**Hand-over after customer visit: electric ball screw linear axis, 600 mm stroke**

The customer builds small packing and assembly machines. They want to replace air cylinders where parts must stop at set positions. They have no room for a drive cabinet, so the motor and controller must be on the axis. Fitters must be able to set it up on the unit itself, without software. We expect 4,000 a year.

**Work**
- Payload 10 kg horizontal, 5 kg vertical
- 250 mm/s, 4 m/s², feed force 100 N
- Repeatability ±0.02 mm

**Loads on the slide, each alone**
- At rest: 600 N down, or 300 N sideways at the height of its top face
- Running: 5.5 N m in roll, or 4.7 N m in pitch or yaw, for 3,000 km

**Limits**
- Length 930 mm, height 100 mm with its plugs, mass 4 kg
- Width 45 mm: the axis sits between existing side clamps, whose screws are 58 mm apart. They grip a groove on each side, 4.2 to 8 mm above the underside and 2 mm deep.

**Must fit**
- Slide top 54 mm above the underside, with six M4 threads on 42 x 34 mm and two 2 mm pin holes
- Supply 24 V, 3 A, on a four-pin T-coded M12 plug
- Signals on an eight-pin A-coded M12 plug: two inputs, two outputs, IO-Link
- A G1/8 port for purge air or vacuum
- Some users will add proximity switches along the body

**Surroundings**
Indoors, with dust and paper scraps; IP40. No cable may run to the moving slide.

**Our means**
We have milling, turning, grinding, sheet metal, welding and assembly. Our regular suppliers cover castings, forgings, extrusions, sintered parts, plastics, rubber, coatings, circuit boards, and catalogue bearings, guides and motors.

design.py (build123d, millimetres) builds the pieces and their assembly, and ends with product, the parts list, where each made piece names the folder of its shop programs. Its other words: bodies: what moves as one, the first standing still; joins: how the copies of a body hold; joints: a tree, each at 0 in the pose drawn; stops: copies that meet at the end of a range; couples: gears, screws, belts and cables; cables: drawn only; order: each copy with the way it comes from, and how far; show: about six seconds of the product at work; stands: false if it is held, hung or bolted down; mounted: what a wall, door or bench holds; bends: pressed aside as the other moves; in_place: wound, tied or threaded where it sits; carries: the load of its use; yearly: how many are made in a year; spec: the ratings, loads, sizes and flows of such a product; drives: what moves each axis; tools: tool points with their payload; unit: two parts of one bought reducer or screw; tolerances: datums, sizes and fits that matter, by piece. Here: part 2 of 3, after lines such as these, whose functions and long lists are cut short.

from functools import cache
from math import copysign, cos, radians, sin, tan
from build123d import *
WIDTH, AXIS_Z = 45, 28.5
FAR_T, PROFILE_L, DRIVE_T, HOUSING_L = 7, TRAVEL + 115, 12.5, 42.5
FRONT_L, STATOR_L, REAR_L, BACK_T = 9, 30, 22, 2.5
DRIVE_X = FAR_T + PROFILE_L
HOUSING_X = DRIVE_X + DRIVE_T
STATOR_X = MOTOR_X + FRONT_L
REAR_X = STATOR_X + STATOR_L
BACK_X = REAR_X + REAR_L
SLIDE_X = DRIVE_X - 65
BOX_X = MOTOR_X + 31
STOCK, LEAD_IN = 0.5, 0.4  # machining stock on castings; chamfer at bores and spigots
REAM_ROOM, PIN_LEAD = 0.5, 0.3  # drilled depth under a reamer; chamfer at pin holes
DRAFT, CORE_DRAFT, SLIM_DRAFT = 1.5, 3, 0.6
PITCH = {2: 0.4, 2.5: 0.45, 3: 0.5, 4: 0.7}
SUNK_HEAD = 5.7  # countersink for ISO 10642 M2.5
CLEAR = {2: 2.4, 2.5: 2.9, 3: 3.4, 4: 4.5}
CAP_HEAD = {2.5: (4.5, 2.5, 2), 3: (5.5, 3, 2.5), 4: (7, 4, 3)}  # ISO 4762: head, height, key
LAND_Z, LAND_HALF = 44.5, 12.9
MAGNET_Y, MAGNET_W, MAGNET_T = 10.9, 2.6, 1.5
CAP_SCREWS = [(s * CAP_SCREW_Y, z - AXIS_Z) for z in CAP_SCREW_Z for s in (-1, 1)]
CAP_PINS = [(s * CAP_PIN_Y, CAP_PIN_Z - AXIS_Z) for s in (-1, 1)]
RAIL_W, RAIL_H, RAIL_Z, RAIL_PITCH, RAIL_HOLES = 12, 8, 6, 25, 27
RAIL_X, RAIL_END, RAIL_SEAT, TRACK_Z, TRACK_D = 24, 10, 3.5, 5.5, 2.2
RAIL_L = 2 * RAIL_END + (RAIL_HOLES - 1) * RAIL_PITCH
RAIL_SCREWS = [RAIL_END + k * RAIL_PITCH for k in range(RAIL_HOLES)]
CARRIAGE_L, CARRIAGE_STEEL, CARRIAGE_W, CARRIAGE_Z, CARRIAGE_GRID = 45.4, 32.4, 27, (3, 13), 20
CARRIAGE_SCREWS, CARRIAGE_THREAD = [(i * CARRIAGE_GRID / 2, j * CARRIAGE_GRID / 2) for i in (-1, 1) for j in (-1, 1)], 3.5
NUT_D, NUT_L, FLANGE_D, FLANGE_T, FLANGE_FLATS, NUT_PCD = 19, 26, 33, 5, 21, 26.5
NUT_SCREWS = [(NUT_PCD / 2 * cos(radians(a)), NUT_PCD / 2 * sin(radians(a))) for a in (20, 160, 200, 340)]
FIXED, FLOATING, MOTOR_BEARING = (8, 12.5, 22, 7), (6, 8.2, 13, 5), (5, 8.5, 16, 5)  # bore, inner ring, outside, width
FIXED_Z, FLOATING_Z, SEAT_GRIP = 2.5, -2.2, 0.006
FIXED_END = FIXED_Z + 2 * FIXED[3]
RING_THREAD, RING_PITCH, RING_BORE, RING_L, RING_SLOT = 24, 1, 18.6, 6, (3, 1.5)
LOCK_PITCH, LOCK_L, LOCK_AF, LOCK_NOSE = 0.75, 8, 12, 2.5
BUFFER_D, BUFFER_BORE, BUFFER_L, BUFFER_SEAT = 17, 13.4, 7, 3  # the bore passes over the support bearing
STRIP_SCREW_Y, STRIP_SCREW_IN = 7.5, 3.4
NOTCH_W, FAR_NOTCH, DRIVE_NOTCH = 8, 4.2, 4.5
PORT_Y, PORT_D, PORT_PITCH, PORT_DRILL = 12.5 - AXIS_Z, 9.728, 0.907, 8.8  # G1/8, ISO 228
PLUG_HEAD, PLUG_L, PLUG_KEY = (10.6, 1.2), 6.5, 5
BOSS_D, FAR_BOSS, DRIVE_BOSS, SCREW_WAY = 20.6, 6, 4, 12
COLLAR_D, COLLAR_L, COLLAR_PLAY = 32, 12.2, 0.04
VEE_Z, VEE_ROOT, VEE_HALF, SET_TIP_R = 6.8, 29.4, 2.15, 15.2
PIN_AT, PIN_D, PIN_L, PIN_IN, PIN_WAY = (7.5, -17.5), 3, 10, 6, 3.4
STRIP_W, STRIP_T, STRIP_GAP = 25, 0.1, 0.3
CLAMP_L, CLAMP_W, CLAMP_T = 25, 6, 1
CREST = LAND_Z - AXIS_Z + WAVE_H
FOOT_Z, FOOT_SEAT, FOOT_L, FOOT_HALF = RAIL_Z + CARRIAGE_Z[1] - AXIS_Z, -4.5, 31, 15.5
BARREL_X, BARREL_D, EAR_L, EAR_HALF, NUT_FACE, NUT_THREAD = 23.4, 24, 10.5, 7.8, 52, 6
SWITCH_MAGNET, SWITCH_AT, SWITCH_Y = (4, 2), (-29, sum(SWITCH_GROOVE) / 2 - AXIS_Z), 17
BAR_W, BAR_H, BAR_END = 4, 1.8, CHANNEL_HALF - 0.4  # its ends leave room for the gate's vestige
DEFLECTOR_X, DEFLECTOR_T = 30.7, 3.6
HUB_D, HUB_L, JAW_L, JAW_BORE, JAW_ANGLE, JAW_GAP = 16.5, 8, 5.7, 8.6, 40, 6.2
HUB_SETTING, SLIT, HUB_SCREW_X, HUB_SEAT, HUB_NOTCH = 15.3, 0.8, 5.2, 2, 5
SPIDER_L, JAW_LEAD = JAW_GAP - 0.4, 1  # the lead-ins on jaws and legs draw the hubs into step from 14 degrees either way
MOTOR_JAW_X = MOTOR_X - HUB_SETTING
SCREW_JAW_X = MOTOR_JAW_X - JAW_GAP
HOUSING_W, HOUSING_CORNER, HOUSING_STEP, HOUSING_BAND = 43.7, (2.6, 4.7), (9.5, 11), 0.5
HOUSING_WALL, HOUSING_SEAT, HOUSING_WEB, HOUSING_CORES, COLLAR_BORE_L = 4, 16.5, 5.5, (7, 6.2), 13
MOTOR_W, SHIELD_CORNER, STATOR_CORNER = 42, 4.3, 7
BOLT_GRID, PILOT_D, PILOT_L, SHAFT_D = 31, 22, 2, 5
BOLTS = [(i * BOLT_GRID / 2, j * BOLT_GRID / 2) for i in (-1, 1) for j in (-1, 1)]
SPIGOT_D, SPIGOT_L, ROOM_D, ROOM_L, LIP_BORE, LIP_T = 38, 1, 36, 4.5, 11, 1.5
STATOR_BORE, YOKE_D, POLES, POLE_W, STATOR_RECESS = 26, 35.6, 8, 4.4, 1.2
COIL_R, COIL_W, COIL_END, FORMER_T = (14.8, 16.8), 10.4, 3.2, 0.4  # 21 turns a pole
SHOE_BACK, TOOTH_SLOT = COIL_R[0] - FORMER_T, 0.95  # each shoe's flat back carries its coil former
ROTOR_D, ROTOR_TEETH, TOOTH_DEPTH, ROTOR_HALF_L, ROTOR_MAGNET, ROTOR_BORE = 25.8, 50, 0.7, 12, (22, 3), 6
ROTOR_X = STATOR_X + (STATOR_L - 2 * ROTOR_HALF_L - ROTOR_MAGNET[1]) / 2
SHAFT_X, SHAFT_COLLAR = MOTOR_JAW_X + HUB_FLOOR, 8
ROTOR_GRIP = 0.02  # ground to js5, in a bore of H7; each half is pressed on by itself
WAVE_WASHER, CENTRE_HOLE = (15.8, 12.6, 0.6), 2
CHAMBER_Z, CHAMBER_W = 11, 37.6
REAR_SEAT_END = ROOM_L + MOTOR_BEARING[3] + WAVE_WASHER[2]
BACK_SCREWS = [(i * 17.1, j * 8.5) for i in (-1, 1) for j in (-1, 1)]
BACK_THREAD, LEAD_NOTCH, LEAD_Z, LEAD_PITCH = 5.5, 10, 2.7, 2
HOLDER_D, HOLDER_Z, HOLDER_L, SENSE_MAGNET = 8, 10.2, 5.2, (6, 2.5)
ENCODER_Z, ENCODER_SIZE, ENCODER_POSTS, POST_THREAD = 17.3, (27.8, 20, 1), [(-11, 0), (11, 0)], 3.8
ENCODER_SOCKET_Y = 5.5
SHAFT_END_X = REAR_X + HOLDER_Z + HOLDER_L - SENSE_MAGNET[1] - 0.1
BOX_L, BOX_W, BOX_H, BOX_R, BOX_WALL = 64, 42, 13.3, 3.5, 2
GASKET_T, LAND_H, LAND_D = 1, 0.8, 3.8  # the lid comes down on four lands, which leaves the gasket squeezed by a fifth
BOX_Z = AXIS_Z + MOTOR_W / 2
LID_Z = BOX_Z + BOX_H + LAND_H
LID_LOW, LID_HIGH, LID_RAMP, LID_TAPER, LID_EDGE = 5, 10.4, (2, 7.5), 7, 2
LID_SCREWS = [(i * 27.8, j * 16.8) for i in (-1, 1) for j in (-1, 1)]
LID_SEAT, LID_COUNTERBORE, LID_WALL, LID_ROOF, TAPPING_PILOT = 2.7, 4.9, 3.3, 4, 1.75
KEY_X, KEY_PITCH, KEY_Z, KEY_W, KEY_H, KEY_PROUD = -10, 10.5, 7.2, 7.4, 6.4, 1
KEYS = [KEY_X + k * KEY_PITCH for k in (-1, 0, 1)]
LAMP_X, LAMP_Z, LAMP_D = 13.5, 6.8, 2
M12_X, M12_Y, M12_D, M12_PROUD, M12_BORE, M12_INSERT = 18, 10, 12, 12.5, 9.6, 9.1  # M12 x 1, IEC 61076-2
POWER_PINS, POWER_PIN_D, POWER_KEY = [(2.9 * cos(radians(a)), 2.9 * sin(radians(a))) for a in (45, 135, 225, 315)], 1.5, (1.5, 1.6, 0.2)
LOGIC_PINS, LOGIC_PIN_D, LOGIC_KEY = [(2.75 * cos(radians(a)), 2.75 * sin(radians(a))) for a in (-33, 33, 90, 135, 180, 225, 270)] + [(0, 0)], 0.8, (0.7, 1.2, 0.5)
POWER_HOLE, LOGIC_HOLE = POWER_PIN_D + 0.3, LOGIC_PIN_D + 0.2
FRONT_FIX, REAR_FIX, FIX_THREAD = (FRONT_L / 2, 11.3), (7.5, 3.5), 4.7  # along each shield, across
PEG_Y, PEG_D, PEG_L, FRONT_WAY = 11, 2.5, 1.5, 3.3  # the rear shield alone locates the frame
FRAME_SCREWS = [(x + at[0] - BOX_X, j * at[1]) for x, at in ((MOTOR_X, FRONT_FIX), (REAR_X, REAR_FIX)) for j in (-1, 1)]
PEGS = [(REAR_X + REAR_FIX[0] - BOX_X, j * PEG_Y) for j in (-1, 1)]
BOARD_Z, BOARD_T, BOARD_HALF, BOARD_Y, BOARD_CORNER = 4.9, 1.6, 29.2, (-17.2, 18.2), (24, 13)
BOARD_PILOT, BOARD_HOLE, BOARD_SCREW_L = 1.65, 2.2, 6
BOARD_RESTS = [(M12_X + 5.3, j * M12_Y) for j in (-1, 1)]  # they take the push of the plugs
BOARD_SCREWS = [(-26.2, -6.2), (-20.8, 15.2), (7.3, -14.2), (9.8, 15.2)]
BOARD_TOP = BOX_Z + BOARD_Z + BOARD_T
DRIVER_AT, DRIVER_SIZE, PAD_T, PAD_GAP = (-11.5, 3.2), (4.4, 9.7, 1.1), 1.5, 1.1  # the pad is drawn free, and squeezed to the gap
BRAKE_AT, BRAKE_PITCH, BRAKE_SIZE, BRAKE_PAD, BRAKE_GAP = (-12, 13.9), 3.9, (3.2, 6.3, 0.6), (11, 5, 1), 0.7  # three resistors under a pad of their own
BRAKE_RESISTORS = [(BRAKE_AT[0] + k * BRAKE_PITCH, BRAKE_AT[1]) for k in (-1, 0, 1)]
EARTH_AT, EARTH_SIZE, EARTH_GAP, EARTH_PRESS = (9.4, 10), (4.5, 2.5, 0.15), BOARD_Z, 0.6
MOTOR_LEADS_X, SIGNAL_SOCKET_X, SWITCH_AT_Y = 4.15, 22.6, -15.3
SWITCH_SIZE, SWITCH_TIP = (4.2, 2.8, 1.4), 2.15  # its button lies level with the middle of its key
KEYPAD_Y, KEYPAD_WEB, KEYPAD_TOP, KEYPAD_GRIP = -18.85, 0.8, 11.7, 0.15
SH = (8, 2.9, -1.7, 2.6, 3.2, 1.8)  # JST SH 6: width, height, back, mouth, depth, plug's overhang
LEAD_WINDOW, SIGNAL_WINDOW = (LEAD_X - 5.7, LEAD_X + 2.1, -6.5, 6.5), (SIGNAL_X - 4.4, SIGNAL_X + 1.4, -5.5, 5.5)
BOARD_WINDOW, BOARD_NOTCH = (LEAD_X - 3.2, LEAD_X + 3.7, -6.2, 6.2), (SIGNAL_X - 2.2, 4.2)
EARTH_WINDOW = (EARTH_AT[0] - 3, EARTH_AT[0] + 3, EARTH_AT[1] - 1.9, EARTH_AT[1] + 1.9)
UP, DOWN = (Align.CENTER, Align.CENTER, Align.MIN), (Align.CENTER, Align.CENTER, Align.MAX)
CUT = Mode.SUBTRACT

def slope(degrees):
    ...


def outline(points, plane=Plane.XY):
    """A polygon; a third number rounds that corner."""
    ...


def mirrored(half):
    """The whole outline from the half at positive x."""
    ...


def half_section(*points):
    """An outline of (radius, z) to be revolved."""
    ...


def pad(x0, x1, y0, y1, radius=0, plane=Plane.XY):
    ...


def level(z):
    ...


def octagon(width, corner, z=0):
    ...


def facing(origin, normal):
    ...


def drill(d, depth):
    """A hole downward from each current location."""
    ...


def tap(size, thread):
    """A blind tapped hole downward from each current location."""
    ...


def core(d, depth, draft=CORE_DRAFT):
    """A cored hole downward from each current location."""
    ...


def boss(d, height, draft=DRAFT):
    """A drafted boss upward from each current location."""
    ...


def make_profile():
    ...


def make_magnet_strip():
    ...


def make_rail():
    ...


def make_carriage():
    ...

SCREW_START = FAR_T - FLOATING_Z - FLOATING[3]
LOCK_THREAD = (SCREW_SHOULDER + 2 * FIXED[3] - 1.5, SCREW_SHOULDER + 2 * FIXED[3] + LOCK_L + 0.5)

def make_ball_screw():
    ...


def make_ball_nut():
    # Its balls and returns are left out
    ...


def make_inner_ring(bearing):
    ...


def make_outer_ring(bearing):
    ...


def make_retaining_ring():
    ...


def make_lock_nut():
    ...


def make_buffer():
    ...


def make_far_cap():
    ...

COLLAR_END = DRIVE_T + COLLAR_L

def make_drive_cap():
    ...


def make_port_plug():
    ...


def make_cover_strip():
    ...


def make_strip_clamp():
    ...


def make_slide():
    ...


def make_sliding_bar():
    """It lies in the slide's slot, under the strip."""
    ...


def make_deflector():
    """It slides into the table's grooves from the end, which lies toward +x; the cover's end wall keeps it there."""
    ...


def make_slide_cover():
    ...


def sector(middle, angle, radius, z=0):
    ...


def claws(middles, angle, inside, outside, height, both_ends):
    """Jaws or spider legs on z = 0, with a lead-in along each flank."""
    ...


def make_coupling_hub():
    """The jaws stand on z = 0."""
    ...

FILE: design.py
def make_spider():
    r = JAW_BORE / 2 - 0.2
    legs = claws((45, 135, 225, 315), 90 - JAW_ANGLE + 1, r - 0.4, HUB_D / 2 - 0.15, SPIDER_L, True)
    with BuildPart() as spider:
        Cylinder(r, SPIDER_L, align=UP)
        add(legs)
        with Locations((0, 0, SPIDER_L)):
            core(4, SPIDER_L, 1)
    return spider.part


def housing_half(z):
    return HOUSING_W / 2 - z * slope(SLIM_DRAFT) - HOUSING_BAND * (z > HOUSING_STEP[0])


def set_screw_places():
    r = housing_half(VEE_Z)
    return [((r * x, r * y, VEE_Z), (x, y, 0)) for x, y in ((1, 0), (0, 1), (-1, 0), (0, -1))]


@cache
def housing_casting():
    r, wall = COLLAR_D / 2 - 0.3, HOUSING_L - HOUSING_WALL
    rows = zip((-STOCK, *HOUSING_STEP, HOUSING_L), (HOUSING_CORNER[0], *HOUSING_CORNER, HOUSING_CORNER[1]))
    with BuildPart() as housing:
        loft([octagon(2 * housing_half(z), corner, z) for z, corner in rows], ruled=True)
        revolve(half_section((0, -STOCK), (r, -STOCK), (r - HOUSING_L * slope(DRAFT), wall, 1), (PILOT_D / 2 - 0.3, wall), (PILOT_D / 2 - 0.5, HOUSING_L), (0, HOUSING_L)), Axis.Z, mode=CUT)
        # The motor screws' ways are cored from both ends, down to a web under each head
        with Locations(*[facing((x, y, -STOCK), (0, 0, -1)) for x, y in BOLTS]):
            core(HOUSING_CORES[0], HOUSING_SEAT + STOCK, 2)
        with Locations(*[(x, y, HOUSING_L) for x, y in BOLTS]):
            core(HOUSING_CORES[1], HOUSING_L - HOUSING_SEAT - HOUSING_WEB, 2)
    return housing.part


def make_coupling_housing():
    casting, r = housing_casting(), COLLAR_D / 2
    with BuildPart() as housing:
        add(casting)
        split(bisect_by=Plane.XY)
        revolve(half_section((0, 0), (r + 0.6, 0), (r, 0.6), (r, COLLAR_BORE_L), (0, COLLAR_BORE_L)), Axis.Z, mode=CUT)
        with Locations((0, 0, HOUSING_L)):
            drill(PILOT_D, HOUSING_WALL)
            with Locations(*BOLTS):
                drill(CLEAR[3], HOUSING_L)
        with Locations(facing((*PIN_AT, 0), (0, 0, -1))):
            drill(PIN_WAY, PIN_L - PIN_IN + 1)
        with Locations(*[facing(*place) for place in set_screw_places()]):
            with Locations((0, 0, 0.1)):
                drill(3, HOUSING_W / 2 - r + 1)
    return housing.part


# ======================================================================== Motor

def shield_shell(length):
    """A shield's outside with spigot and winding room, as cast; z runs away from the stator."""
    r = ROOM_D / 2
    with BuildPart() as shell:
        extrude(octagon(MOTOR_W, SHIELD_CORNER, -STOCK), length + STOCK, dir=(0, 0, 1), taper=SLIM_DRAFT)
        with Locations(facing((0, 0, -STOCK), (0, 0, -1))):
            boss(SPIGOT_D + 0.8, SPIGOT_L - STOCK, CORE_DRAFT)
        revolve(half_section((0, -SPIGOT_L), (r + 0.05, -SPIGOT_L), (r - 0.25, ROOM_L, 0.8), (0, ROOM_L)), Axis.Z, mode=CUT)
    return shell.part


def bearing_core(end):
    r, lip = MOTOR_BEARING[2] / 2 - 0.3, LIP_BORE / 2
    return half_section((0, ROOM_L), (r, ROOM_L), (r - 0.3, end - 0.4), (lip + 0.1, end - 0.4), (lip, end + LIP_T), (0, end + LIP_T))


def shield_turning(end):
    """What the lathe takes off a shield's stator side: round the spigot, and the bearing seat."""
    s, r = SPIGOT_D / 2 - 0.015, MOTOR_BEARING[2] / 2
    return [half_section((s - 0.3, -SPIGOT_L), (s, 0.3 - SPIGOT_L), (s, 0), (MOTOR_W, 0), (MOTOR_W, -SPIGOT_L)),
            half_section((0, ROOM_L), (r + LEAD_IN, ROOM_L), (r, ROOM_L + LEAD_IN), (r, end), (0, end))]


FRONT_SEAT_END = ROOM_L + MOTOR_BEARING[3]
FRONT_TOP_HOLES = [(s * FRONT_FIX[1], FRONT_L - FRONT_FIX[0]) for s in (-1, 1)], []
REAR_TOP_HOLES = [(s * REAR_FIX[1], REAR_FIX[0]) for s in (-1, 1)], [(s * PEG_Y, REAR_FIX[0]) for s in (-1, 1)]


def top_holes(screws, pegs):
    """Threads and peg holes for the controller frame"""
    with Locations(*[facing((x, MOTOR_W / 2, z), (0, 1, 0)) for x, z in screws]):
        tap(2.5, FIX_THREAD)
    for x, z in pegs:
        with Locations(facing((x, MOTOR_W / 2, z), (0, 1, 0))):
            drill(PEG_D, PEG_L + 0.5)


@cache
def front_shield_casting():
    shell = shield_shell(FRONT_L + STOCK)
    with BuildPart() as shield:
        add(shell)
        with Locations((0, 0, FRONT_L)):
            boss(PILOT_D + 0.9, PILOT_L, CORE_DRAFT)
        revolve(bearing_core(FRONT_SEAT_END), Axis.Z, mode=CUT)
    return shield.part


def make_front_shield():
    casting, r, end = front_shield_casting(), PILOT_D / 2 - 0.015, FRONT_L + PILOT_L
    with BuildPart() as shield:
        add(casting)
        for section in shield_turning(FRONT_SEAT_END):
            revolve(section, Axis.Z, mode=CUT)
        revolve(half_section((r - LEAD_IN, end), (r, end - LEAD_IN), (r, FRONT_L), (MOTOR_W, FRONT_L), (MOTOR_W, end)), Axis.Z, mode=CUT)
        with Locations(*[(x, y, FRONT_L) for x, y in BOLTS]):
            drill(3, FRONT_L)
        top_holes(*FRONT_TOP_HOLES)
    return shield.part


def lead_notch():
    """The way of the winding leads through the rear shield's top wall"""
    with BuildPart() as notch:
        extrude(pad(-LEAD_NOTCH / 2 - 0.3, LEAD_NOTCH / 2 + 0.3, ROOM_D / 2 - 3, MOTOR_W / 2 + 3, plane=level(-SPIGOT_L)), ROOM_L + SPIGOT_L, taper=CORE_DRAFT)
    return notch.part


@cache
def rear_shield_casting():
    shell, notch, half = shield_shell(REAR_L), lead_notch(), CHAMBER_W / 2
    with BuildPart() as shield:
        add(shell)
        add(notch, mode=CUT)
        # Encoder chamber with its cable notch, posts and bosses
        extrude(pad(-half, half, -half, half, half - BOLT_GRID / 2, level(REAR_L)), CHAMBER_Z - REAR_L, taper=2, mode=CUT)
        extrude(pad(-LEAD_NOTCH / 2, LEAD_NOTCH / 2, half - 3, half + 5, plane=level(REAR_L)), ENCODER_Z - REAR_L, taper=CORE_DRAFT, mode=CUT)
        with Locations((0, 0, CHAMBER_Z)):
            boss(MOTOR_BEARING[2] + 3.5, REAR_SEAT_END + LIP_T - CHAMBER_Z, CORE_DRAFT)
            with Locations(*ENCODER_POSTS):
                boss(5.4, ENCODER_Z - CHAMBER_Z, 2)
            with Locations(*BACK_SCREWS):
                boss(6, REAR_L - CHAMBER_Z, 2)
        revolve(bearing_core(REAR_SEAT_END), Axis.Z, mode=CUT)
    return shield.part


def make_rear_shield():
    casting = rear_shield_casting()
    with BuildPart() as shield:
        add(casting)
        for section in shield_turning(REAR_SEAT_END):
            revolve(section, Axis.Z, mode=CUT)
        with Locations(*[(x, y, CHAMBER_Z) for x, y in BOLTS]):
            drill(CLEAR[3], CHAMBER_Z)
        with Locations(*[(x, y, ENCODER_Z) for x, y in ENCODER_POSTS]):
            tap(2, POST_THREAD)
        with Locations(*[(x, y, REAR_L) for x, y in BACK_SCREWS]):
            tap(2.5, BACK_THREAD)
        top_holes(*REAR_TOP_HOLES)
    return shield.part


@cache
def rear_cover_casting():
    shrink = (REAR_L + STOCK) * slope(SLIM_DRAFT)
    with BuildPart() as cover:
        extrude(octagon(MOTOR_W - 2 * shrink, SHIELD_CORNER - 0.1), BACK_T, dir=(0, 0, 1), taper=CORE_DRAFT)
        # Pilots for the chamber's corners
        with Locations(*[facing((x, y, 0), (0, 0, -1)) for x, y in BOLTS]):
            boss(CHAMBER_W - BOLT_GRID - 0.3, 1.5, 10)
            with Locations((0, 0, 1.5)):
                core(3, 1.5, 10)
    return cover.part


def make_rear_cover():
    casting = rear_cover_casting()
    with BuildPart() as cover:
        add(casting)
        with Locations(*[(x, y, BACK_T) for x, y in BACK_SCREWS]):
            CounterSinkHole(CLEAR[2.5] / 2, SUNK_HEAD / 2, BACK_T, 90)
    return cover.part


POLE_L = STATOR_L - 2 * STATOR_RECESS


def make_stator():
    r, step = STATOR_BORE / 2, 360 / ROTOR_TEETH
    body = octagon(MOTOR_W, STATOR_CORNER)
    with BuildSketch() as pole:
        add(sector(0, 5.4 * step, YOKE_D / 2))
        Rectangle(2 * SHOE_BACK, YOKE_D, mode=Mode.INTERSECT)
        Rectangle(YOKE_D / 2 + 1, POLE_W, align=(Align.MIN, Align.CENTER))
        Circle(r, mode=CUT)
        with PolarLocations(r, 5, -2 * step, 5 * step):
            Rectangle(1.1, TOOTH_SLOT, mode=CUT)
    with BuildPart() as stator:
        with BuildSketch():
            add(body)
            Circle(YOKE_D / 2, mode=CUT)
            with PolarLocations(0, POLES):
                add(pole.sketch)
            with Locations(*BOLTS):
                Circle(CLEAR[3] / 2, mode=CUT)
        extrude(amount=STATOR_L / 2, both=True)
        with Locations(*[facing((0, 0, s * STATOR_L / 2), (0, 0, s)) for s in (-1, 1)]):
            drill(SPIGOT_D, STATOR_RECESS)
    return stator.part


def round_pole(width, beyond, radius, x):
    return pad(-width / 2, width / 2, -POLE_L / 2 - beyond, POLE_L / 2 + beyond, radius, Plane.YZ.offset(x))


def make_coil_former():
    with BuildPart() as former:
        extrude(round_pole(COIL_W + 0.2, COIL_END + 0.2, 1, COIL_R[0]), -FORMER_T)
        extrude(round_pole(POLE_W + 2 * FORMER_T, FORMER_T, 0, COIL_R[0]), COIL_R[1] - COIL_R[0])
        extrude(round_pole(COIL_W - 3.2, COIL_END + 0.2, 1, COIL_R[1]), FORMER_T)
        extrude(round_pole(POLE_W, 0, 0, 0), YOKE_D, mode=CUT)
    return former.part


def make_coil():
    with BuildPart() as coil:
        extrude(round_pole(COIL_W, COIL_END, 3, COIL_R[0]), COIL_R[1] - COIL_R[0])
        extrude(round_pole(POLE_W + 2 * FORMER_T, FORMER_T, 0, 0), YOKE_D, mode=CUT)
    return coil.part


LEAD_BOARD_TOP, LEAD_BOARD_Z = MOTOR_W / 2 - 1.5, COIL_END + 0.2 - STATOR_RECESS


def make_lead_board():
    with BuildPart() as board:
        extrude(pad(-LEAD_NOTCH / 2 + 0.7, LEAD_NOTCH / 2 - 0.7, COIL_R[0] - FORMER_T, LEAD_BOARD_TOP, 0.8), 2 * (LEAD_Z - LEAD_BOARD_Z))
    return board.part


def make_rotor_half():
    r = ROTOR_D / 2
    with BuildPart() as half:
        with BuildSketch():
            Circle(r)
            with PolarLocations(r, ROTOR_TEETH):
                Rectangle(2 * TOOTH_DEPTH, TOOTH_SLOT, mode=CUT)
            Circle(ROTOR_BORE / 2, mode=CUT)
        extrude(amount=ROTOR_HALF_L)
    return half.part


def make_ring(outside, bore, height):
    with BuildPart() as ring:
        with BuildSketch():
            Circle(outside / 2)
            Circle(bore / 2, mode=CUT)
        extrude(amount=height)
    return ring.part


def shaft_steps():
    """Diameter, start and end of each step of the motor shaft."""
    front, rear = STATOR_X - ROOM_L - SHAFT_X, REAR_X + ROOM_L - SHAFT_X
    edges = (0, front - MOTOR_BEARING[3], front, ROTOR_X - SHAFT_X, rear, rear + MOTOR_BEARING[3], SHAFT_END_X - SHAFT_X)
    sizes = (SHAFT_D - 0.01, SHAFT_D + SEAT_GRIP, SHAFT_COLLAR - 0.4, ROTOR_BORE + ROTOR_GRIP, SHAFT_D + SEAT_GRIP, SHAFT_D - 0.01)
    return [(d, round(a, 2), round(b, 2)) for d, a, b in zip(sizes, edges, edges[1:])]


def make_motor_shaft():
    steps = shaft_steps()
    with BuildPart() as shaft:
        revolve(half_section((0, 0), *[(d / 2, z) for d, a, b in steps for z in (a, b)], (CENTRE_HOLE / 2, steps[-1][2]),
                             (0, steps[-1][2] - CENTRE_HOLE / 2 / slope(30))), Axis.Z)
        rims = [e for e in shaft.edges().filter_by(GeomType.CIRCLE) for d, z in ((steps[0][0], 0), steps[3][::2], steps[5][::2])
                if abs(e.radius - d / 2) < 1e-4 and abs(e.arc_center.Z - z) < 1e-4]
        chamfer(rims, 0.3)
    return shaft.part


def make_magnet_holder():
    with BuildPart() as holder:
        Cylinder(HOLDER_D / 2, HOLDER_L, align=UP)
        with Locations((0, 0, HOLDER_L)):
            drill(SENSE_MAGNET[0] + 0.1, SENSE_MAGNET[1])
            drill(SHAFT_D + 0.03, HOLDER_L)
    return holder.part


def make_encoder_board():
    w, h, t = ENCODER_SIZE
    with BuildPart() as board:
        extrude(pad(-w / 2, w / 2, -h / 2, h / 2, 2), t)
        with Locations(*[(x, y, t) for x, y in ENCODER_POSTS]):
            drill(2.2, t)
    return board.part


def make_block(length, width, height):
    with BuildPart() as block:
        Box(length, width, height, align=UP)
    return block.part


# ======================================================================== Controller

def box_outline(inset=0.0, z=0.0):
    return pad(inset - BOX_L / 2, BOX_L / 2 - inset, inset - BOX_W / 2, BOX_W / 2 - inset, max(BOX_R - inset, 1), level(z))


def box_room(inset, z, post=3):
    """The inside of frame and gasket, with the corners left for the screws."""
    a, b = BOX_L / 2 - inset, BOX_W / 2 - inset
    x, y = LID_SCREWS[3][0] - post, LID_SCREWS[3][1] - post
    return outline(mirrored([(x, -b, 0.8), (x, -y, 2.5), (a, -y, 0.8), (a, y, 0.8), (x, y, 2.5), (x, b, 0.8)]), level(z))


def key_faces(grow, y):
    """The three keys: an arrow, a square and an arrow."""
    w, h, plane = KEY_W / 2 + grow, KEY_H / 2 + grow, Plane.XZ.offset(-y)
    arrows = [outline([(x + s * u, KEY_Z + v, 0.8) for u, v in ((1 - w, -h), (w - 2.4, -h), (w, 0), (w - 2.4, h), (1 - w, h))][::s], plane)
              for x, s in ((KEYS[0], -1), (KEYS[2], 1))]
    return [arrows[0], pad(KEY_X - w, KEY_X + w, KEY_Z - h, KEY_Z + h, 0.8, plane), arrows[1]]


def frame_windows():
    """The openings for the keys and the lamp."""
    inner = BOX_W / 2 - BOX_WALL - 0.7
    with BuildPart() as windows:
        for face in key_faces(0.25, -inner):
            extrude(face, 4, dir=(0, -1, 0), taper=-1)
        with Locations(facing((LAMP_X, -inner, LAMP_Z), (0, -1, 0))):
            Cylinder(LAMP_D / 2, 4, align=UP)
    return windows.part


def make_controller_frame():
    windows = frame_windows()
    with BuildPart() as frame:
        extrude(box_outline(0, BOX_H), -BOX_H, taper=DRAFT)
        extrude(box_room(BOX_WALL, BOX_H), BOX_H - BOX_WALL, dir=(0, 0, -1), taper=1, mode=CUT)
        add(windows, mode=CUT)
        with Locations(*[(x, y, BOX_H) for x, y in LID_SCREWS]):
            boss(LAND_D, LAND_H, CORE_DRAFT)
            with Locations((0, 0, LAND_H)):
                core(TAPPING_PILOT + 0.1, BOX_H + LAND_H - BOX_WALL, 0.5)
        # Floor: windows for leads and earth spring, screw holes, board posts, rests and pegs
        for window in (LEAD_WINDOW, SIGNAL_WINDOW, EARTH_WINDOW):
            extrude(pad(*window, 1, level(BOX_WALL)), -BOX_WALL, taper=1, mode=CUT)
        with Locations((0, 0, BOX_WALL)):
            for places, d in ((FRAME_SCREWS[:2], FRONT_WAY), (FRAME_SCREWS[2:], CLEAR[2.5])):
                with Locations(*places):
                    core(d, BOX_WALL, 1)
            with Locations(*BOARD_RESTS):
                boss(3, BOARD_Z - BOX_WALL)
            with Locations(*BOARD_SCREWS):
                boss(4.6, BOARD_Z - BOX_WALL)
                with Locations((0, 0, BOARD_Z - BOX_WALL)):
                    core(BOARD_PILOT, BOARD_Z, 0.5)
        with Locations(*[facing((x, y, 0), (0, 0, -1)) for x, y in PEGS]):
            boss(PEG_D - 0.1, PEG_L, 5)
    return frame.part


def make_keypad():
    inner, edge, board = KEYPAD_Y + KEYPAD_WEB, BOARD_Y[0] + KEYPAD_GRIP, BOARD_Z + BOARD_T
    ribs = [x + KEY_PITCH / 2 for x in KEYS]
    with BuildPart() as keypad:
        extrude(pad(KEYS[0] - KEY_W / 2 - 0.5, ribs[2] + 1, BOX_WALL, KEYPAD_TOP, 1, Plane.XZ.offset(-KEYPAD_Y)), -KEYPAD_WEB)
        for face in key_faces(0, KEYPAD_Y):
            extrude(face, BOX_W / 2 - (BOX_H - KEY_Z) * slope(DRAFT) + KEY_PROUD + KEYPAD_Y, dir=(0, -1, 0), taper=2)
        # Plungers, and ramped ribs by which the board's edge clamps the web to the wall
        for x in KEYS:
            extrude(pad(x - 1.5, x + 1.5, KEY_Z - 0.65, KEY_Z + 0.65, 0.4, Plane.XZ.offset(-inner)), SWITCH_AT_Y - SWITCH_TIP - inner, dir=(0, 1, 0))
        for x in ribs:
            extrude(outline([(inner, BOARD_Z - 1), (edge, BOARD_Z - 0.5), (edge, board), (inner, KEYPAD_TOP - 1.2)], Plane.YZ.offset(x)), 0.6, both=True)
    return keypad.part


def make_switch():
    width, depth, height = SWITCH_SIZE
    with BuildPart() as switch:
        Box(width, depth, height, align=UP)
        with Locations((0, 0, KEY_Z - BOARD_Z - BOARD_T)):
            Box(2.5, SWITCH_TIP, 0.9, align=(Align.CENTER, Align.MAX, Align.CENTER))
    return switch.part


def make_earth_spring():
    """A C-shaped finger on its solder foot; its crown is drawn into what it presses."""
    (length, width, t), top = EARTH_SIZE, EARTH_GAP + EARTH_PRESS
    a, arm = length / 2, top - 1.2
    inside = [(a - 0.8, arm + 0.2 - t), (0, top - 1.2 * t, 0.8 - t), (t - a, arm - 0.8 * t, 0.8 - t), (t - a, t, 0.6 - t), (a, t)]
    with BuildPart() as spring:
        extrude(outline([(a, 0), (-a, 0, 0.6), (-a, arm, 0.8), (0, top, 0.8), (a - 0.7, arm + 0.25), *inside], Plane.XZ), width / 2, both=True)
    return spring.part


LAMP_WALL = BOX_W / 2 - BOX_WALL - (BOX_H - LAMP_Z) * slope(1) - 0.03


def make_light_pipe():
    """Its collar lies between the frame's wall and the board's edge."""
    with BuildPart() as pipe:
        Cylinder(LAMP_D / 2 + 0.02, BOX_WALL + 0.2, align=UP)
        Cylinder(LAMP_D / 2 + 0.5, LAMP_WALL + BOARD_Y[0] - 0.1, align=DOWN)
    return pipe.part


def make_gasket():
    with BuildPart() as gasket:
        extrude(box_outline(0.15), GASKET_T)
        extrude(box_room(BOX_WALL, 0), GASKET_T, dir=(0, 0, 1), mode=CUT)
        with Locations(*[(x, y, GASKET_T) for x, y in LID_SCREWS]):
            drill(LAND_D + 0.2, GASKET_T)
    return gasket.part


def over_ramp(low, high):
    """All that lies above the lid's stepped top."""
    return outline([(-BOX_L, low), (LID_RAMP[0], low, 4), (LID_RAMP[1], high, 3), (BOX_L, high), (BOX_L, 2 * LID_HIGH), (-BOX_L, 2 * LID_HIGH)], Plane.XZ)


def lid_hollow():
    """The room in the lid"""
    a, b = BOX_L / 2 - LID_WALL, BOX_W / 2 - LID_WALL
    x, y = (v - 3.8 for v in LID_SCREWS[3])
    with BuildPart() as room:
        extrude(outline(mirrored([(x, -b, 1), (x, -y, 2), (a, -y, 1), (a, y, 1), (x, y, 2), (x, b, 1)])), LID_HIGH, dir=(0, 0, 1), taper=CORE_DRAFT)
        extrude(over_ramp(LID_LOW - BOX_WALL, LID_HIGH - LID_ROOF), BOX_W, both=True, mode=CUT)
        walls = [f for f in room.faces() if 0.02 < f.normal_at().Z < 0.1]
        fillet([e for f in walls for e in f.edges() if e.bounding_box().min.Z > 1], 0.6)
    return room.part


@cache
def lid_casting():
    room, sink_end = lid_hollow(), BOARD_TOP + DRIVER_SIZE[2] + PAD_GAP - LID_Z
    with BuildPart() as lid:
        extrude(box_outline(), LID_HIGH + 1, taper=LID_TAPER)
        extrude(over_ramp(LID_LOW, LID_HIGH), BOX_W, both=True, mode=CUT)
        sides = [f for f in lid.faces() if 0.05 < f.normal_at().Z < 0.2]
        fillet([e for f in sides for e in f.edges() if e.bounding_box().min.Z > 1], LID_EDGE)
        add(room, mode=CUT)
        # Pilot ribs, the bosses that take the heat of driver and brake resistors, and the earth spring's post
        for s in (-1, 1):
            extrude(pad(-22, 22, s * (BOX_W / 2 - LID_WALL), s * (BOX_W / 2 - BOX_WALL - 0.2)), -LAND_H - 1, taper=DRAFT)
            extrude(pad(s * (BOX_L / 2 - LID_WALL), s * (BOX_L / 2 - BOX_WALL - 0.2), -11, 11), -LAND_H - 1, taper=DRAFT)
        x, y = DRIVER_AT
        extrude(pad(x - 2.7, x + 2.7, y - 5.3, y + 5.3, 1, level(LID_LOW - BOX_WALL)), sink_end - LID_LOW + BOX_WALL, taper=CORE_DRAFT)
        (x, y), brake_end = BRAKE_AT, BOARD_TOP + BRAKE_SIZE[2] + BRAKE_GAP - LID_Z
        extrude(pad(x - 5.9, x + 5.9, y - 2.8, y + 2, 1, level(LID_LOW - BOX_WALL)), brake_end - LID_LOW + BOX_WALL, taper=CORE_DRAFT)
        with Locations(facing((*EARTH_AT, LID_HIGH - LID_ROOF + 0.5), (0, 0, -1))):
            boss(4.4, LID_Z + LID_HIGH - LID_ROOF + 0.5 - BOARD_TOP - EARTH_GAP, CORE_DRAFT)
        with Locations(*[(M12_X, s * M12_Y, LID_HIGH) for s in (-1, 1)]):
            core(M12_D - 1.7, LID_ROOF)
    return lid.part


def make_lid():
    casting = lid_casting()
    with BuildPart() as lid:
        add(casting)
        with Locations(*[(x, y, LID_HIGH) for x, y in LID_SCREWS]):
            drill(LID_COUNTERBORE, LID_HIGH - LID_SEAT)
            drill(2.5, LID_HIGH)
        with Locations(*[(M12_X, s * M12_Y, LID_HIGH) for s in (-1, 1)]):
            drill(M12_D, LID_ROOF)
    return lid.part


def make_plug_shell():
    r, bore = M12_D / 2, M12_BORE / 2
    with BuildPart() as shell:
        revolve(half_section((bore, -LID_ROOF), (r - 0.5, -LID_ROOF), (r, 0.5 - LID_ROOF), (r, 0), (7.7, 0), (7.7, 1.2), (7.2, 1.7), (r, 1.7),
                             (r, M12_PROUD - 3.2), (r - 0.7, M12_PROUD - 2.5), (r - 0.7, M12_PROUD - 0.3), (r - 1, M12_PROUD), (bore, M12_PROUD)), Axis.Z)
        Box(14, 2 * M12_D, 4 * M12_PROUD, mode=Mode.INTERSECT)
    return shell.part


def make_plug_insert(pins, pin_d, key):
    top, depth = LID_Z + LID_HIGH + M12_PROUD - 0.1 - BOARD_TOP, 9
    cavity, (reach, width, radius) = 8.2, key
    with BuildPart() as insert:
        Cylinder(M12_INSERT / 2, top, align=UP)
        chamfer(insert.edges().sort_by(Axis.Z)[-1], 0.2)
        with Locations((0, 0, top)):
            drill(cavity, depth)
        extrude(pad(cavity / 2 - reach, M12_INSERT / 2 - 0.1, -width / 2, width / 2, radius, level(top - depth)), depth - 0.5)
        with Locations(*pins):
            with Locations((0, 0, -BOARD_T - 0.8)):
                Cylinder(pin_d / 2, top + BOARD_T + 0.8 - 2.5, align=UP)
    return insert.part


def lead_holes():
    """The motor leads are soldered into these."""
    return [(MOTOR_LEADS_X, (k - 1.5) * LEAD_PITCH) for k in range(4)]


def make_socket(kind):
    """A side-entry header; its mouth faces +x."""
    width, height, back, mouth, depth, _ = kind
    with BuildPart() as socket:
        extrude(pad(back, mouth, -width / 2, width / 2), height)
        extrude(pad(0.5 - width / 2, width / 2 - 0.5, 0.45, height - 0.45, 0, Plane.YZ.offset(mouth)), -depth, mode=CUT)
        extrude(pad(mouth - depth, mouth, -1, 1, 0, level(height)), -0.5, mode=CUT)  # keyway
    return socket.part


def upright(kind):
    """Stands a side-entry header or its plug on its back, over the origin."""
    return Location((kind[1] / 2, 0, -kind[2]), (0, -90, 0))


def make_top_socket(kind):
    """A top-entry header."""
    body = upright(kind) * make_socket(kind)
    with BuildPart() as socket:
        add(body)
    return socket.part


def make_cable_plug(kind):
    width, height, _, mouth, depth, overhang = kind
    with BuildPart() as plug:
        extrude(pad(0.48 - width / 2, width / 2 - 0.48, 0.45, height - 0.45, 0, Plane.YZ.offset(mouth)), -depth)
        extrude(pad(0.2 - width / 2, width / 2 - 0.2, 0.2, height - 0.2, 0, Plane.YZ.offset(mouth)), overhang)
        extrude(pad(mouth - depth + 0.5, mouth, -0.9, 0.9, 0, level(height - 0.45)), 0.3)  # key
    return plug.part


def board_outline():
    a, (low, high), (x, y), (notch, half) = BOARD_HALF, BOARD_Y, BOARD_CORNER, BOARD_NOTCH
    corners = [(x, low), (x, -y), (a, -y), (a, -half), (notch, -half), (notch, half), (a, half), (a, y), (x, y), (x, high),
               (-x, high), (-x, y), (-a, y), (-a, -y), (-x, -y), (-x, low)]
    return [(*p, 1) for p in corners]


def make_controller_board():
    with BuildPart() as board:
        extrude(outline(board_outline()), BOARD_T, dir=(0, 0, 1))
        extrude(pad(*BOARD_WINDOW, 1), BOARD_T, mode=CUT)
        with Locations((0, 0, BOARD_T)):
            for at, holes, d in (((0, 0), BOARD_SCREWS, BOARD_HOLE), ((M12_X, M12_Y), POWER_PINS, POWER_HOLE), ((M12_X, -M12_Y), LOGIC_PINS, LOGIC_HOLE),
                                 ((0, 0), lead_holes(), 0.75)):
                with Locations(at), Locations(*holes):
                    drill(d, BOARD_T)
    return board.part


# ======================================================================== Standard parts

def shank(d, top, length):
    return half_section((0, top), (d / 2, top), (d / 2, 0.12 * d - length), (0.38 * d, -length), (0, -length))


def hex_socket(key, top, depth):
    with BuildSketch(level(top)) as sketch:
        RegularPolygon(key / 2, 6, major_radius=False)
    extrude(sketch.sketch, -depth, mode=CUT)

def make_cap_screw(d, length):
    head, height, key = CAP_HEAD[d]
    with BuildPart() as screw:
        revolve(shank(d, 0, length), Axis.Z)
        Cylinder(head / 2, height, align=UP)
        chamfer(screw.edges().sort_by(Axis.Z)[-1], 0.09 * d)
        hex_socket(key, height, 0.55 * height)
    return screw.part


def make_set_screw(length):
    with BuildPart() as screw:
        revolve(shank(3, 0, length), Axis.Z)
        hex_socket(1.5, 0, 0.39 * length)
    return screw.part


def make_button_screw():
    with BuildPart() as screw:
        revolve(shank(2.5, 0, 6), Axis.Z)
        revolve(half_section((0, 0), (2.35, 0), (2.35, 0.5, 0.6), (1, 1.4), (0, 1.4)), Axis.Z)
        hex_socket(1.5, 1.4, 1)
    return screw.part


def make_sunk_screw():
    with BuildPart() as screw:
        revolve(shank(2.5, 0, 6), Axis.Z)
        Cone(1.25, 2.8, 1.55, align=DOWN)
        hex_socket(1.5, 0, 1.1)
    return screw.part


def make_pan_screw(d, length, head, height, point=0.0):
    with BuildPart() as screw:
        revolve(half_section((0, 0), (d / 2, 0), (d / 2, point - length), (0.2, -length), (0, -length)) if point else shank(d, 0, length), Axis.Z)
        Cylinder(head / 2, height, align=UP)
        fillet(screw.edges().sort_by(Axis.Z)[-1], height / 2)
        with Locations((0, 0, height)), PolarLocations(0, 2, angular_range=180):
            Box(head / 2, 0.5, height / 2, align=DOWN, mode=CUT)
    return screw.part


def make_pin(d, length, edge):
    with BuildPart() as pin:
        Cylinder(d / 2, length, align=UP)
        chamfer(pin.edges().filter_by(GeomType.CIRCLE), edge)
    return pin.part


def on_axis(x, way=1):
    """Places a piece with its z along the screw, toward the motor or (-1) away from it, and its y up."""
    return Plane((x, 0, AXIS_Z), x_dir=(0, way, 0), z_dir=(way, 0, 0)).location


if __name__ == "__main__":
    far, drive, housing = on_axis(FAR_T, -1), on_axis(DRIVE_X), on_axis(HOUSING_X)
    front, stator, rear = on_axis(STATOR_X, -1), on_axis(STATOR_X + STATOR_L / 2), on_axis(REAR_X)
    slide, nut = Pos(SLIDE_X, 0, AXIS_Z), on_axis(SLIDE_X + NUT_FACE)
    hubs = [on_axis(SCREW_JAW_X), on_axis(MOTOR_JAW_X, -1) * Rot(0, 0, 90)]
    box, board, lid = Pos(BOX_X, 0, BOX_Z), Pos(BOX_X, 0, BOARD_TOP), Pos(BOX_X, 0, LID_Z)
    encoder = rear * Pos(0, 0, ENCODER_Z)
    encoder_socket, signal_header = encoder * Pos(0, ENCODER_SOCKET_Y, ENCODER_SIZE[2]) * Rot(0, 0, 90), board * Pos(SIGNAL_SOCKET_X, 0, 0)
    clamp_xs = (FAR_T + STRIP_SCREW_IN, DRIVE_X - STRIP_SCREW_IN)
    fixed_places = [drive * Pos(0, 0, FIXED_Z + k * FIXED[3]) for k in (0, 1)]
    motor_bearing_places = [end * Pos(0, 0, ROOM_L) for end in (front, rear)]
    pole_places = [stator * Rot(0, 0, k * 360 / POLES) for k in range(POLES)]

    m3x8, m3x10, m3x30, m3x45, m4x16, m25x8 = (make_cap_screw(*size) for size in ((3, 8), (3, 10), (3, 30), (3, 45), (4, 16), (2.5, 8)))
    strip_screw, housing_set_screw = make_set_screw(4), make_set_screw(6)
    button_screw, sunk_screw, encoder_screw = make_button_screw(), make_sunk_screw(), make_pan_screw(2, 4, 4, 1.6)
    lid_screw, board_screw = make_pan_screw(2.2, 9.5, 4.2, 1.8, 1.76), make_pan_screw(2, BOARD_SCREW_L, 4, 1.6)
    magnet_strip, buffer, clamp, deflector, hub = make_magnet_strip(), make_buffer(), make_strip_clamp(), make_deflector(), make_coupling_hub()
    fixed_inner, fixed_outer = make_inner_ring(FIXED), make_outer_ring(FIXED)
    motor_inner, motor_outer = make_inner_ring(MOTOR_BEARING), make_outer_ring(MOTOR_BEARING)
    switch_magnet, former, coil, rotor_half = make_pin(*SWITCH_MAGNET, 0.2), make_coil_former(), make_coil(), make_rotor_half()
    switch, shell, signal_plug, pin = make_switch(), make_plug_shell(), make_cable_plug(SH), make_pin(PIN_D, PIN_L, PIN_LEAD)
    brake_resistor, earth_spring = make_block(*BRAKE_SIZE), make_earth_spring()

    assembly = Compound(children=[
        Pos(FAR_T, 0, 0) * make_profile(),  # Profile-1
        Pos(RAIL_X, 0, RAIL_Z) * make_rail(),  # Rail-1
        *[Pos(RAIL_X + x, 0, RAIL_Z + RAIL_SEAT) * m3x8 for x in RAIL_SCREWS],  # Rail screw
        *[Pos(FAR_T + PROFILE_L / 2, s * MAGNET_Y, LAND_Z) * magnet_strip for s in (-1, 1)],  # Magnet strip
        Pos(SLIDE_X, 0, LAND_Z) * make_cover_strip(),  # Cover strip-1
        *[Pos(x, 0, LAND_Z + STRIP_T) * clamp for x in clamp_xs],  # Strip clamp
        *[Pos(x, s * STRIP_SCREW_Y, LAND_Z + STRIP_T + CLAMP_T + 4) * strip_screw for x in clamp_xs for s in (-1, 1)],  # Strip screw
        far * make_far_cap(),  # Far cap-1
        far * Pos(0, PORT_Y, FAR_T) * make_port_plug(),  # Port plug-1
        drive * make_drive_cap(),  # Drive cap-1
        *[cap * Pos(x, y, seat) * m4x16 for cap, seat in ((far, FAR_T - FAR_NOTCH), (drive, DRIVE_T - DRIVE_NOTCH)) for x, y in CAP_SCREWS],  # Cap screw
        *[cap * Pos(0, 0, BUFFER_SEAT - height) * Rot(180, 0, 0) * buffer for cap, height in ((far, FAR_BOSS), (drive, DRIVE_BOSS))],  # Buffer
        far * Pos(0, 0, FLOATING_Z) * make_inner_ring(FLOATING),  # Support bearing inner-1
        far * Pos(0, 0, FLOATING_Z) * make_outer_ring(FLOATING),  # Support bearing outer-1
        *[place * fixed_inner for place in fixed_places],  # Thrust bearing inner
        *[place * fixed_outer for place in fixed_places],  # Thrust bearing outer
        drive * Pos(0, 0, FIXED_END) * make_retaining_ring(),  # Retaining ring-1
        drive * Pos(0, 0, FIXED_END) * make_lock_nut(),  # Lock nut-1
        drive * Pos(*PIN_AT, DRIVE_T - PIN_IN) * pin,  # Locating pin-1
        *[cap * Pos(x, y, -PIN_IN) * pin for cap in (far, drive) for x, y in CAP_PINS],  # Cap pin
        on_axis(SCREW_START) * make_ball_screw(),  # Ball screw-1
        nut * make_ball_nut(),  # Ball nut-1
        *[nut * Pos(x, y, FLANGE_T) * m3x10 for x, y in NUT_SCREWS],  # Nut screw
        slide * make_slide(),  # Slide-1
        Pos(SLIDE_X, 0, RAIL_Z) * make_carriage(),  # Carriage-1
        *[slide * Pos(x, y, FOOT_SEAT) * m3x8 for x, y in CARRIAGE_SCREWS],  # Carriage screw
        *[slide * facing((SWITCH_AT[0], s * SWITCH_Y, SWITCH_AT[1]), (0, -s, 0)) * switch_magnet for s in (-1, 1)],  # Switch magnet
        slide * Pos(0, 0, CREST - BAR_H) * make_sliding_bar(),  # Sliding bar-1
        *[slide * Rot(0, 0, turn) * Pos(DEFLECTOR_X, 0, 0) * deflector for turn in (180, 0)],  # Deflector
        slide * make_slide_cover(),  # Slide cover-1
        *[place * hub for place in hubs],  # Coupling hub
        *[place * facing((HUB_SCREW_X, HUB_SEAT, -HUB_L / 2), (0, 1, 0)) * m25x8 for place in hubs],  # Hub screw
        on_axis(SCREW_JAW_X + (JAW_GAP - SPIDER_L) / 2) * make_spider(),  # Spider-1
        housing * make_coupling_housing(),  # Coupling housing-1
        *[housing * facing(Vector(way) * (SET_TIP_R + 6) + Vector(0, 0, VEE_Z), way) * housing_set_screw for _, way in set_screw_places()],  # Housing set screw
        *[housing * facing((x, y, HOUSING_SEAT), (0, 0, -1)) * m3x30 for x, y in BOLTS],  # Motor screw
        front * make_front_shield(),  # Front shield-1
        stator * make_stator(),  # Stator-1
        *[place * former for place in pole_places],  # Coil former
        *[place * coil for place in pole_places],  # Coil
        rear * Pos(0, 0, LEAD_BOARD_Z) * make_lead_board(),  # Lead board-1
        on_axis(SHAFT_X) * make_motor_shaft(),  # Motor shaft-1
        *[on_axis(ROTOR_X + k * (ROTOR_HALF_L + ROTOR_MAGNET[1])) * Rot(0, 0, k * 180 / ROTOR_TEETH) * rotor_half for k in (0, 1)],  # Rotor
        on_axis(ROTOR_X + ROTOR_HALF_L) * make_ring(ROTOR_MAGNET[0], ROTOR_BORE + 0.2, ROTOR_MAGNET[1]),  # Rotor magnet-1
        *[place * motor_inner for place in motor_bearing_places],  # Motor bearing inner
        *[place * motor_outer for place in motor_bearing_places],  # Motor bearing outer
        rear * Pos(0, 0, ROOM_L + MOTOR_BEARING[3]) * make_ring(*WAVE_WASHER),  # Wave washer-1
        rear * make_rear_shield(),  # Rear shield-1
        *[rear * Pos(x, y, CHAMBER_Z) * m3x45 for x, y in BOLTS],  # Tie screw
        rear * Pos(0, 0, HOLDER_Z) * make_magnet_holder(),  # Magnet holder-1
        rear * Pos(0, 0, HOLDER_Z + HOLDER_L - SENSE_MAGNET[1]) * make_pin(*SENSE_MAGNET, 0.2),  # Encoder magnet-1
        encoder * make_encoder_board(),  # Encoder board-1
        encoder * Rot(180, 0, 0) * make_block(3, 3, 0.9),  # Encoder chip-1
        *[encoder * Pos(x, y, ENCODER_SIZE[2]) * encoder_screw for x, y in ENCODER_POSTS],  # Encoder screw
        encoder_socket * make_socket(SH),  # Signal socket-1
        signal_header * make_top_socket(SH),  # Signal header-1
        *[place * signal_plug for place in (encoder_socket, signal_header * upright(SH))],  # Signal plug
        on_axis(BACK_X) * make_rear_cover(),  # Rear cover-1
        *[on_axis(BACK_X) * Pos(x, y, BACK_T - 0.05) * sunk_screw for x, y in BACK_SCREWS],  # Rear cover screw
        box * make_controller_frame(),  # Controller frame-1
        *[box * Pos(x, y, BOX_WALL) * button_screw for x, y in FRAME_SCREWS],  # Frame screw
        box * make_keypad(),  # Keypad-1
        box * facing((LAMP_X, -LAMP_WALL, LAMP_Z), (0, -1, 0)) * make_light_pipe(),  # Light pipe-1
        box * Pos(0, 0, BOARD_Z) * make_controller_board(),  # Controller board-1
        *[board * Pos(x, y, 0) * board_screw for x, y in BOARD_SCREWS],  # Board screw
        *[board * Pos(x, SWITCH_AT_Y, 0) * switch for x in KEYS],  # Key switch
        board * Pos(*DRIVER_AT, 0) * make_block(*DRIVER_SIZE),  # Driver chip-1
        board * Pos(*DRIVER_AT, DRIVER_SIZE[2]) * make_block(*DRIVER_SIZE[:2], PAD_T),  # Thermal pad-1
        *[board * Pos(x, y, 0) * brake_resistor for x, y in BRAKE_RESISTORS],  # Brake resistor
        board * Pos(*BRAKE_AT, BRAKE_SIZE[2]) * make_block(*BRAKE_PAD),  # Resistor pad-1
        *[board * Location((*EARTH_AT, z), (turn, 0, 0)) * earth_spring for z, turn in ((0, 0), (-BOARD_T, 180))],  # Earth spring
        board * Pos(M12_X, M12_Y, 0) * make_plug_insert(POWER_PINS, POWER_PIN_D, POWER_KEY),  # Power insert-1
        board * Pos(M12_X, -M12_Y, 0) * make_plug_insert(LOGIC_PINS, LOGIC_PIN_D, LOGIC_KEY),  # Logic insert-1
        box * Pos(0, 0, BOX_H) * make_gasket(),  # Gasket-1
        lid * make_lid(),  # Lid-1
        *[lid * Pos(x, y, LID_SEAT) * lid_screw for x, y in LID_SCREWS],  # Lid screw
        *[lid * Pos(M12_X, s * M12_Y, LID_HIGH) * shell for s in (-1, 1)],  # Plug shell
    ])


def copies(name, last, first=1):
    return [f"{name}-{k}" for k in range(first, last + 1)]


def made(folder, material, finish, **more):
    return {"folder": folder, "material": material, "finish": finish, **more}


def bought(name, material, finish, grams, **more):
    return {"bought": name, "material": material, "finish": finish, "grams": grams, **more}


def thread(male, d, pitch, start, end):
    return {"male": male, "d": d, "pitch": pitch, "from": list(start), "to": list(end)}


def put(names, way, travel):
    return {"put": [names] if isinstance(names, str) else names, "from": way, "travel": travel}


def group(name, first, *steps):
    return {"group": name, "steps": [{"put": [first]}, *steps]}


def wire(d, finish, *points):
    return {"d": d, "finish": finish, "through": [["frame", list(at), list(way)] for at, way in points]}


SILVER, LIGHT_GREY = "#cfd0d1 paint", "#d9dadb plastic"
SCREW_UNIT = "rolled ball screw 10 x 10 x 754 with flanged nut, ends machined"
MOTOR_UNIT = "frameless hybrid stepper motor 42 x 30, 1.8 deg, each phase in two parallel branches, 4 A, 0.65 mH, 0.34 N m, N42SH magnet, class B"
THRUST_BEARING = "angular contact ball bearing 708A 8 x 22 x 7, of a pair matched for light preload"
MOTOR_SIDE, FAR_SIDE, ABOVE, BELOW, BEHIND, IN_FRONT = [1, 0, 0], [-1, 0, 0], [0, 0, 1], [0, 0, -1], [0, 1, 0], [0, -1, 0]
ROTOR_PARTS = ["Rotor-1", "Rotor magnet-1", "Rotor-2"]
STATOR_PARTS = ["Stator-1", *copies("Coil former", POLES), *copies("Coil", POLES), "Lead board-1"]
ON_BOARD = [*copies("Key switch", 3), "Driver chip-1", *copies("Brake resistor", 3), "Earth spring-1", "Signal header-1", "Power insert-1", "Logic insert-1"]
SIGNAL_PLUG_TOP = BOARD_TOP + SH[3] - SH[2] + SH[5]
LOOP_TOP, LOOP_OUT, LOOP_R = LID_Z + LID_HIGH - LID_ROOF - 2, 5, 4  # the leads' service loops under the lid

product = {
    "name": "Electric ball screw linear axis, size 45, stroke 600",
    "yearly": 4000,
    "pieces": {
        "Profile": made("profile", "aluminium 6063-T6", "aluminium"),
        "Far cap": made("far_cap", "aluminium A380", SILVER, threads=[thread(False, PORT_D, PORT_PITCH, (0, PORT_Y, 0), (0, PORT_Y, FAR_T - PLUG_HEAD[1]))]),
        "Drive cap": made("drive_cap", "aluminium A380", SILVER, threads=[thread(False, RING_THREAD, RING_PITCH, (0, 0, FIXED_END + 1), (0, 0, COLLAR_END))]),
        "Buffer": made("buffer", "TPU", "#c9a227 plastic"),
        "Strip clamp": made("strip_clamp", "stainless steel 304", "stainless steel"),
        "Retaining ring": made("retaining_ring", "free-cutting steel 11SMnPb30", "blackened steel", threads=[thread(True, RING_THREAD, RING_PITCH, (0, 0, 0), (0, 0, RING_L))]),
        "Lock nut": made("lock_nut", "free-cutting steel 11SMnPb30", "blackened steel", threads=[thread(False, FIXED[0], LOCK_PITCH, (0, 0, 0), (0, 0, LOCK_L))]),
        "Slide": made("slide", "aluminium A380", SILVER),
        "Sliding bar": made("sliding_bar", "acetal (POM)", "white plastic"),
        "Deflector": made("deflector", "acetal (POM)", LIGHT_GREY),
        "Slide cover": made("slide_cover", "PA6", LIGHT_GREY),
        "Coupling hub": made("coupling_hub", "aluminium 6061-T6", "aluminium"),
        "Spider": made("spider", "TPU", "red plastic"),
        "Coupling housing": made("coupling_housing", "aluminium A380", SILVER),
        "Front shield": made("front_shield", "aluminium A380", SILVER),
        "Rear shield": made("rear_shield", "aluminium A380", SILVER),
        "Rear cover": made("rear_cover", "aluminium A380", SILVER),
        "Motor shaft": made("motor_shaft", "stainless steel 303", "stainless steel"),
        "Magnet holder": made("magnet_holder", "brass C360", "brass"),
        "Encoder board": made("encoder_board", "FR4", "green plastic"),
        "Controller frame": made("controller_frame", "PBT-GF30 V0", "#3b3b3d plastic"),
        "Keypad": made("keypad", "silicone", "#2f95d0 plastic"),
        "Controller board": made("controller_board", "FR4", "green plastic"),
        "Gasket": made("gasket", "rubber NBR", "black rubber"),
        "Lid": made("lid", "aluminium A380", SILVER),
        "Rail": bought(f"miniature guide rail MGN12 x {RAIL_L}", "steel", "steel", 435),
        "Carriage": bought("recirculating ball carriage MGN12H", "steel", "steel", 54,
                           threads=[thread(False, 3, PITCH[3], (x, y, CARRIAGE_Z[1]), (x, y, CARRIAGE_Z[1] - CARRIAGE_THREAD)) for x, y in CARRIAGE_SCREWS]),
        "Ball screw": bought(SCREW_UNIT, "steel", "steel", 407, threads=[thread(True, FIXED[0], LOCK_PITCH, (0, 0, LOCK_THREAD[0]), (0, 0, LOCK_THREAD[1]))]),
        "Ball nut": bought(SCREW_UNIT, "steel", "steel", 58),
        "Cover strip": bought(f"sealing band {STRIP_W} x {STRIP_T}, magnetic spring stainless, from the coil", "stainless spring steel 301", "stainless steel", 14, flexible=True),
        "Magnet strip": bought(f"rubber magnet strip {MAGNET_W} x {MAGNET_T}, self-adhesive", "rubber magnet", "black rubber", 10),
        "Thrust bearing inner": bought(THRUST_BEARING, "steel", "steel", 4),
        "Thrust bearing outer": bought(THRUST_BEARING, "steel", "steel", 8),
        "Support bearing inner": {"bought": "BEARING 686"},
        "Support bearing outer": {"bought": "BEARING 686"},
        "Motor bearing inner": {"bought": "BEARING 625"},
        "Motor bearing outer": {"bought": "BEARING 625"},
        "Wave washer": bought("wave spring washer for 16 mm bearings, free height 1.3", "spring steel", "blackened steel", 0.2, flexible=True),
        "Stator": bought(MOTOR_UNIT, "electrical steel", "#262626 paint", 180),
        "Coil former": bought(MOTOR_UNIT, "PA6-GF30", "white plastic", 0.4),
        "Coil": bought(MOTOR_UNIT, "copper", "copper", 2.3),
        "Lead board": bought(MOTOR_UNIT, "FR4", "green plastic", 0.2),
        "Rotor": bought(MOTOR_UNIT, "electrical steel", "steel", 42),
        "Rotor magnet": bought(MOTOR_UNIT, "neodymium", "nickel", 8),
        "Switch magnet": {"bought": "MAGNET 4x2"},
        "Encoder magnet": bought("diametrically magnetised neodymium disc 6 x 2.5, N35SH", "neodymium", "nickel", 0.5),
        "Encoder chip": bought("magnetic angle sensor MA730, QFN-16", "epoxy", "black plastic", 0.02),  # 14 bits
        "Driver chip": bought("stepper driver DRV8461, HTSSOP-28, 65 V, 3 A peak", "epoxy", "black plastic", 0.2),
        "Thermal pad": bought(f"self-adhesive thermal pad {PAD_T} mm, 3 W/mK", "acrylic foam", "#8fa6c4 plastic", 0.2),
        "Brake resistor": bought("thick film power resistor 2512, 100 ohm, 3 W, 15 W for 5 s", "ceramic", "black plastic", 0.05),
        "Resistor pad": bought(f"self-adhesive thermal pad {BRAKE_PAD[2]} mm, 3 W/mK", "acrylic foam", "#8fa6c4 plastic", 0.1),
        "Earth spring": bought("SMD earthing spring finger, 4.5 x 2.5, free height 5.4, gold plated", "phosphor bronze", "brass", 0.04, flexible=True),
        "Key switch": bought("side-push tactile switch KMS231G, 3 N", "plastic", "black plastic", 0.1),
        "Light pipe": bought("press-fit light pipe 2 mm, rear mounting", "PC", "clear", 0.1),
        "Signal socket": bought("header JST SM06B-SRSS", "PA6", "white plastic", 0.1),
        "Signal header": bought("header JST BM06B-SRSS, top entry", "PA6", "white plastic", 0.1),
        "Signal plug": bought("plug JST SHR-06V", "PA6", "white plastic", 0.1),
        "Power insert": bought("M12 board connector insert, male, T-coded, 4 pins, 12 A", "PA6", "black plastic", 3),
        "Logic insert": bought("M12 board connector insert, male, A-coded, 8 pins, 2 A", "PA6", "black plastic", 3),
        "Plug shell": bought("M12 connector shell, front mounting, M12 x 1", "brass", "nickel", 7, threads=[thread(True, M12_D, 1, (0, 0, 0), (0, 0, -LID_ROOF))]),
        "Port plug": bought("blanking plug G1/8 with hexagon socket", "PA6", "#1487c8 plastic", 0.5, threads=[thread(True, PORT_D, PORT_PITCH, (0, 0, -PLUG_HEAD[1]), (0, 0, -PLUG_L))]),
        "Locating pin": {"bought": "ISO2338 3x10"},
        "Cap pin": {"bought": "ISO2338 3x10"},
        "Rail screw": {"bought": "ISO4762 M3x8"},
        "Carriage screw": {"bought": "ISO4762 M3x8"},
        "Nut screw": {"bought": "ISO4762 M3x10"},
        "Cap screw": {"bought": "ISO4762 M4x16", "finish": "zinc steel"},
        "Hub screw": {"bought": "ISO4762 M2.5x8"},
        "Motor screw": {"bought": "ISO4762 M3x30"},
        "Tie screw": {"bought": "ISO4762 M3x45"},
        "Strip screw": {"bought": "ISO4026 M3x4", "finish": "zinc steel"},
        "Housing set screw": {"bought": "ISO4026 M3x6", "finish": "zinc steel"},
        "Encoder screw": {"bought": "ISO7045 M2x4"},
        "Rear cover screw": {"bought": "ISO10642 M2.5x6", "finish": "zinc steel"},
        "Frame screw": {"bought": "ISO7380 M2.5x6"},
        "Board screw": bought(f"thread-forming screw for plastics 2 x {BOARD_SCREW_L}, pan head", "steel", "zinc steel", 0.2, threads=[thread(True, 2, -0.9, (0, 0, 0), (0, 0, -BOARD_SCREW_L))]),
        "Lid screw": {"bought": "TAPPING 2.2x9.5"},
    },
    "bodies": {
        "frame": ["Profile-1"],
        "slide": ["Slide-1", "Carriage-1", "Ball nut-1", "Sliding bar-1", "Slide cover-1", *copies("Deflector", 2), *copies("Switch magnet", 2),
                  *copies("Carriage screw", 4), *copies("Nut screw", 4)],
        "spindle": ["Ball screw-1", "Lock nut-1", "Support bearing inner-1", *copies("Thrust bearing inner", 2), *copies("Coupling hub", 2), *copies("Hub screw", 2),
                    "Spider-1", "Motor shaft-1", *ROTOR_PARTS, *copies("Motor bearing inner", 2), "Magnet holder-1", "Encoder magnet-1"],
    },
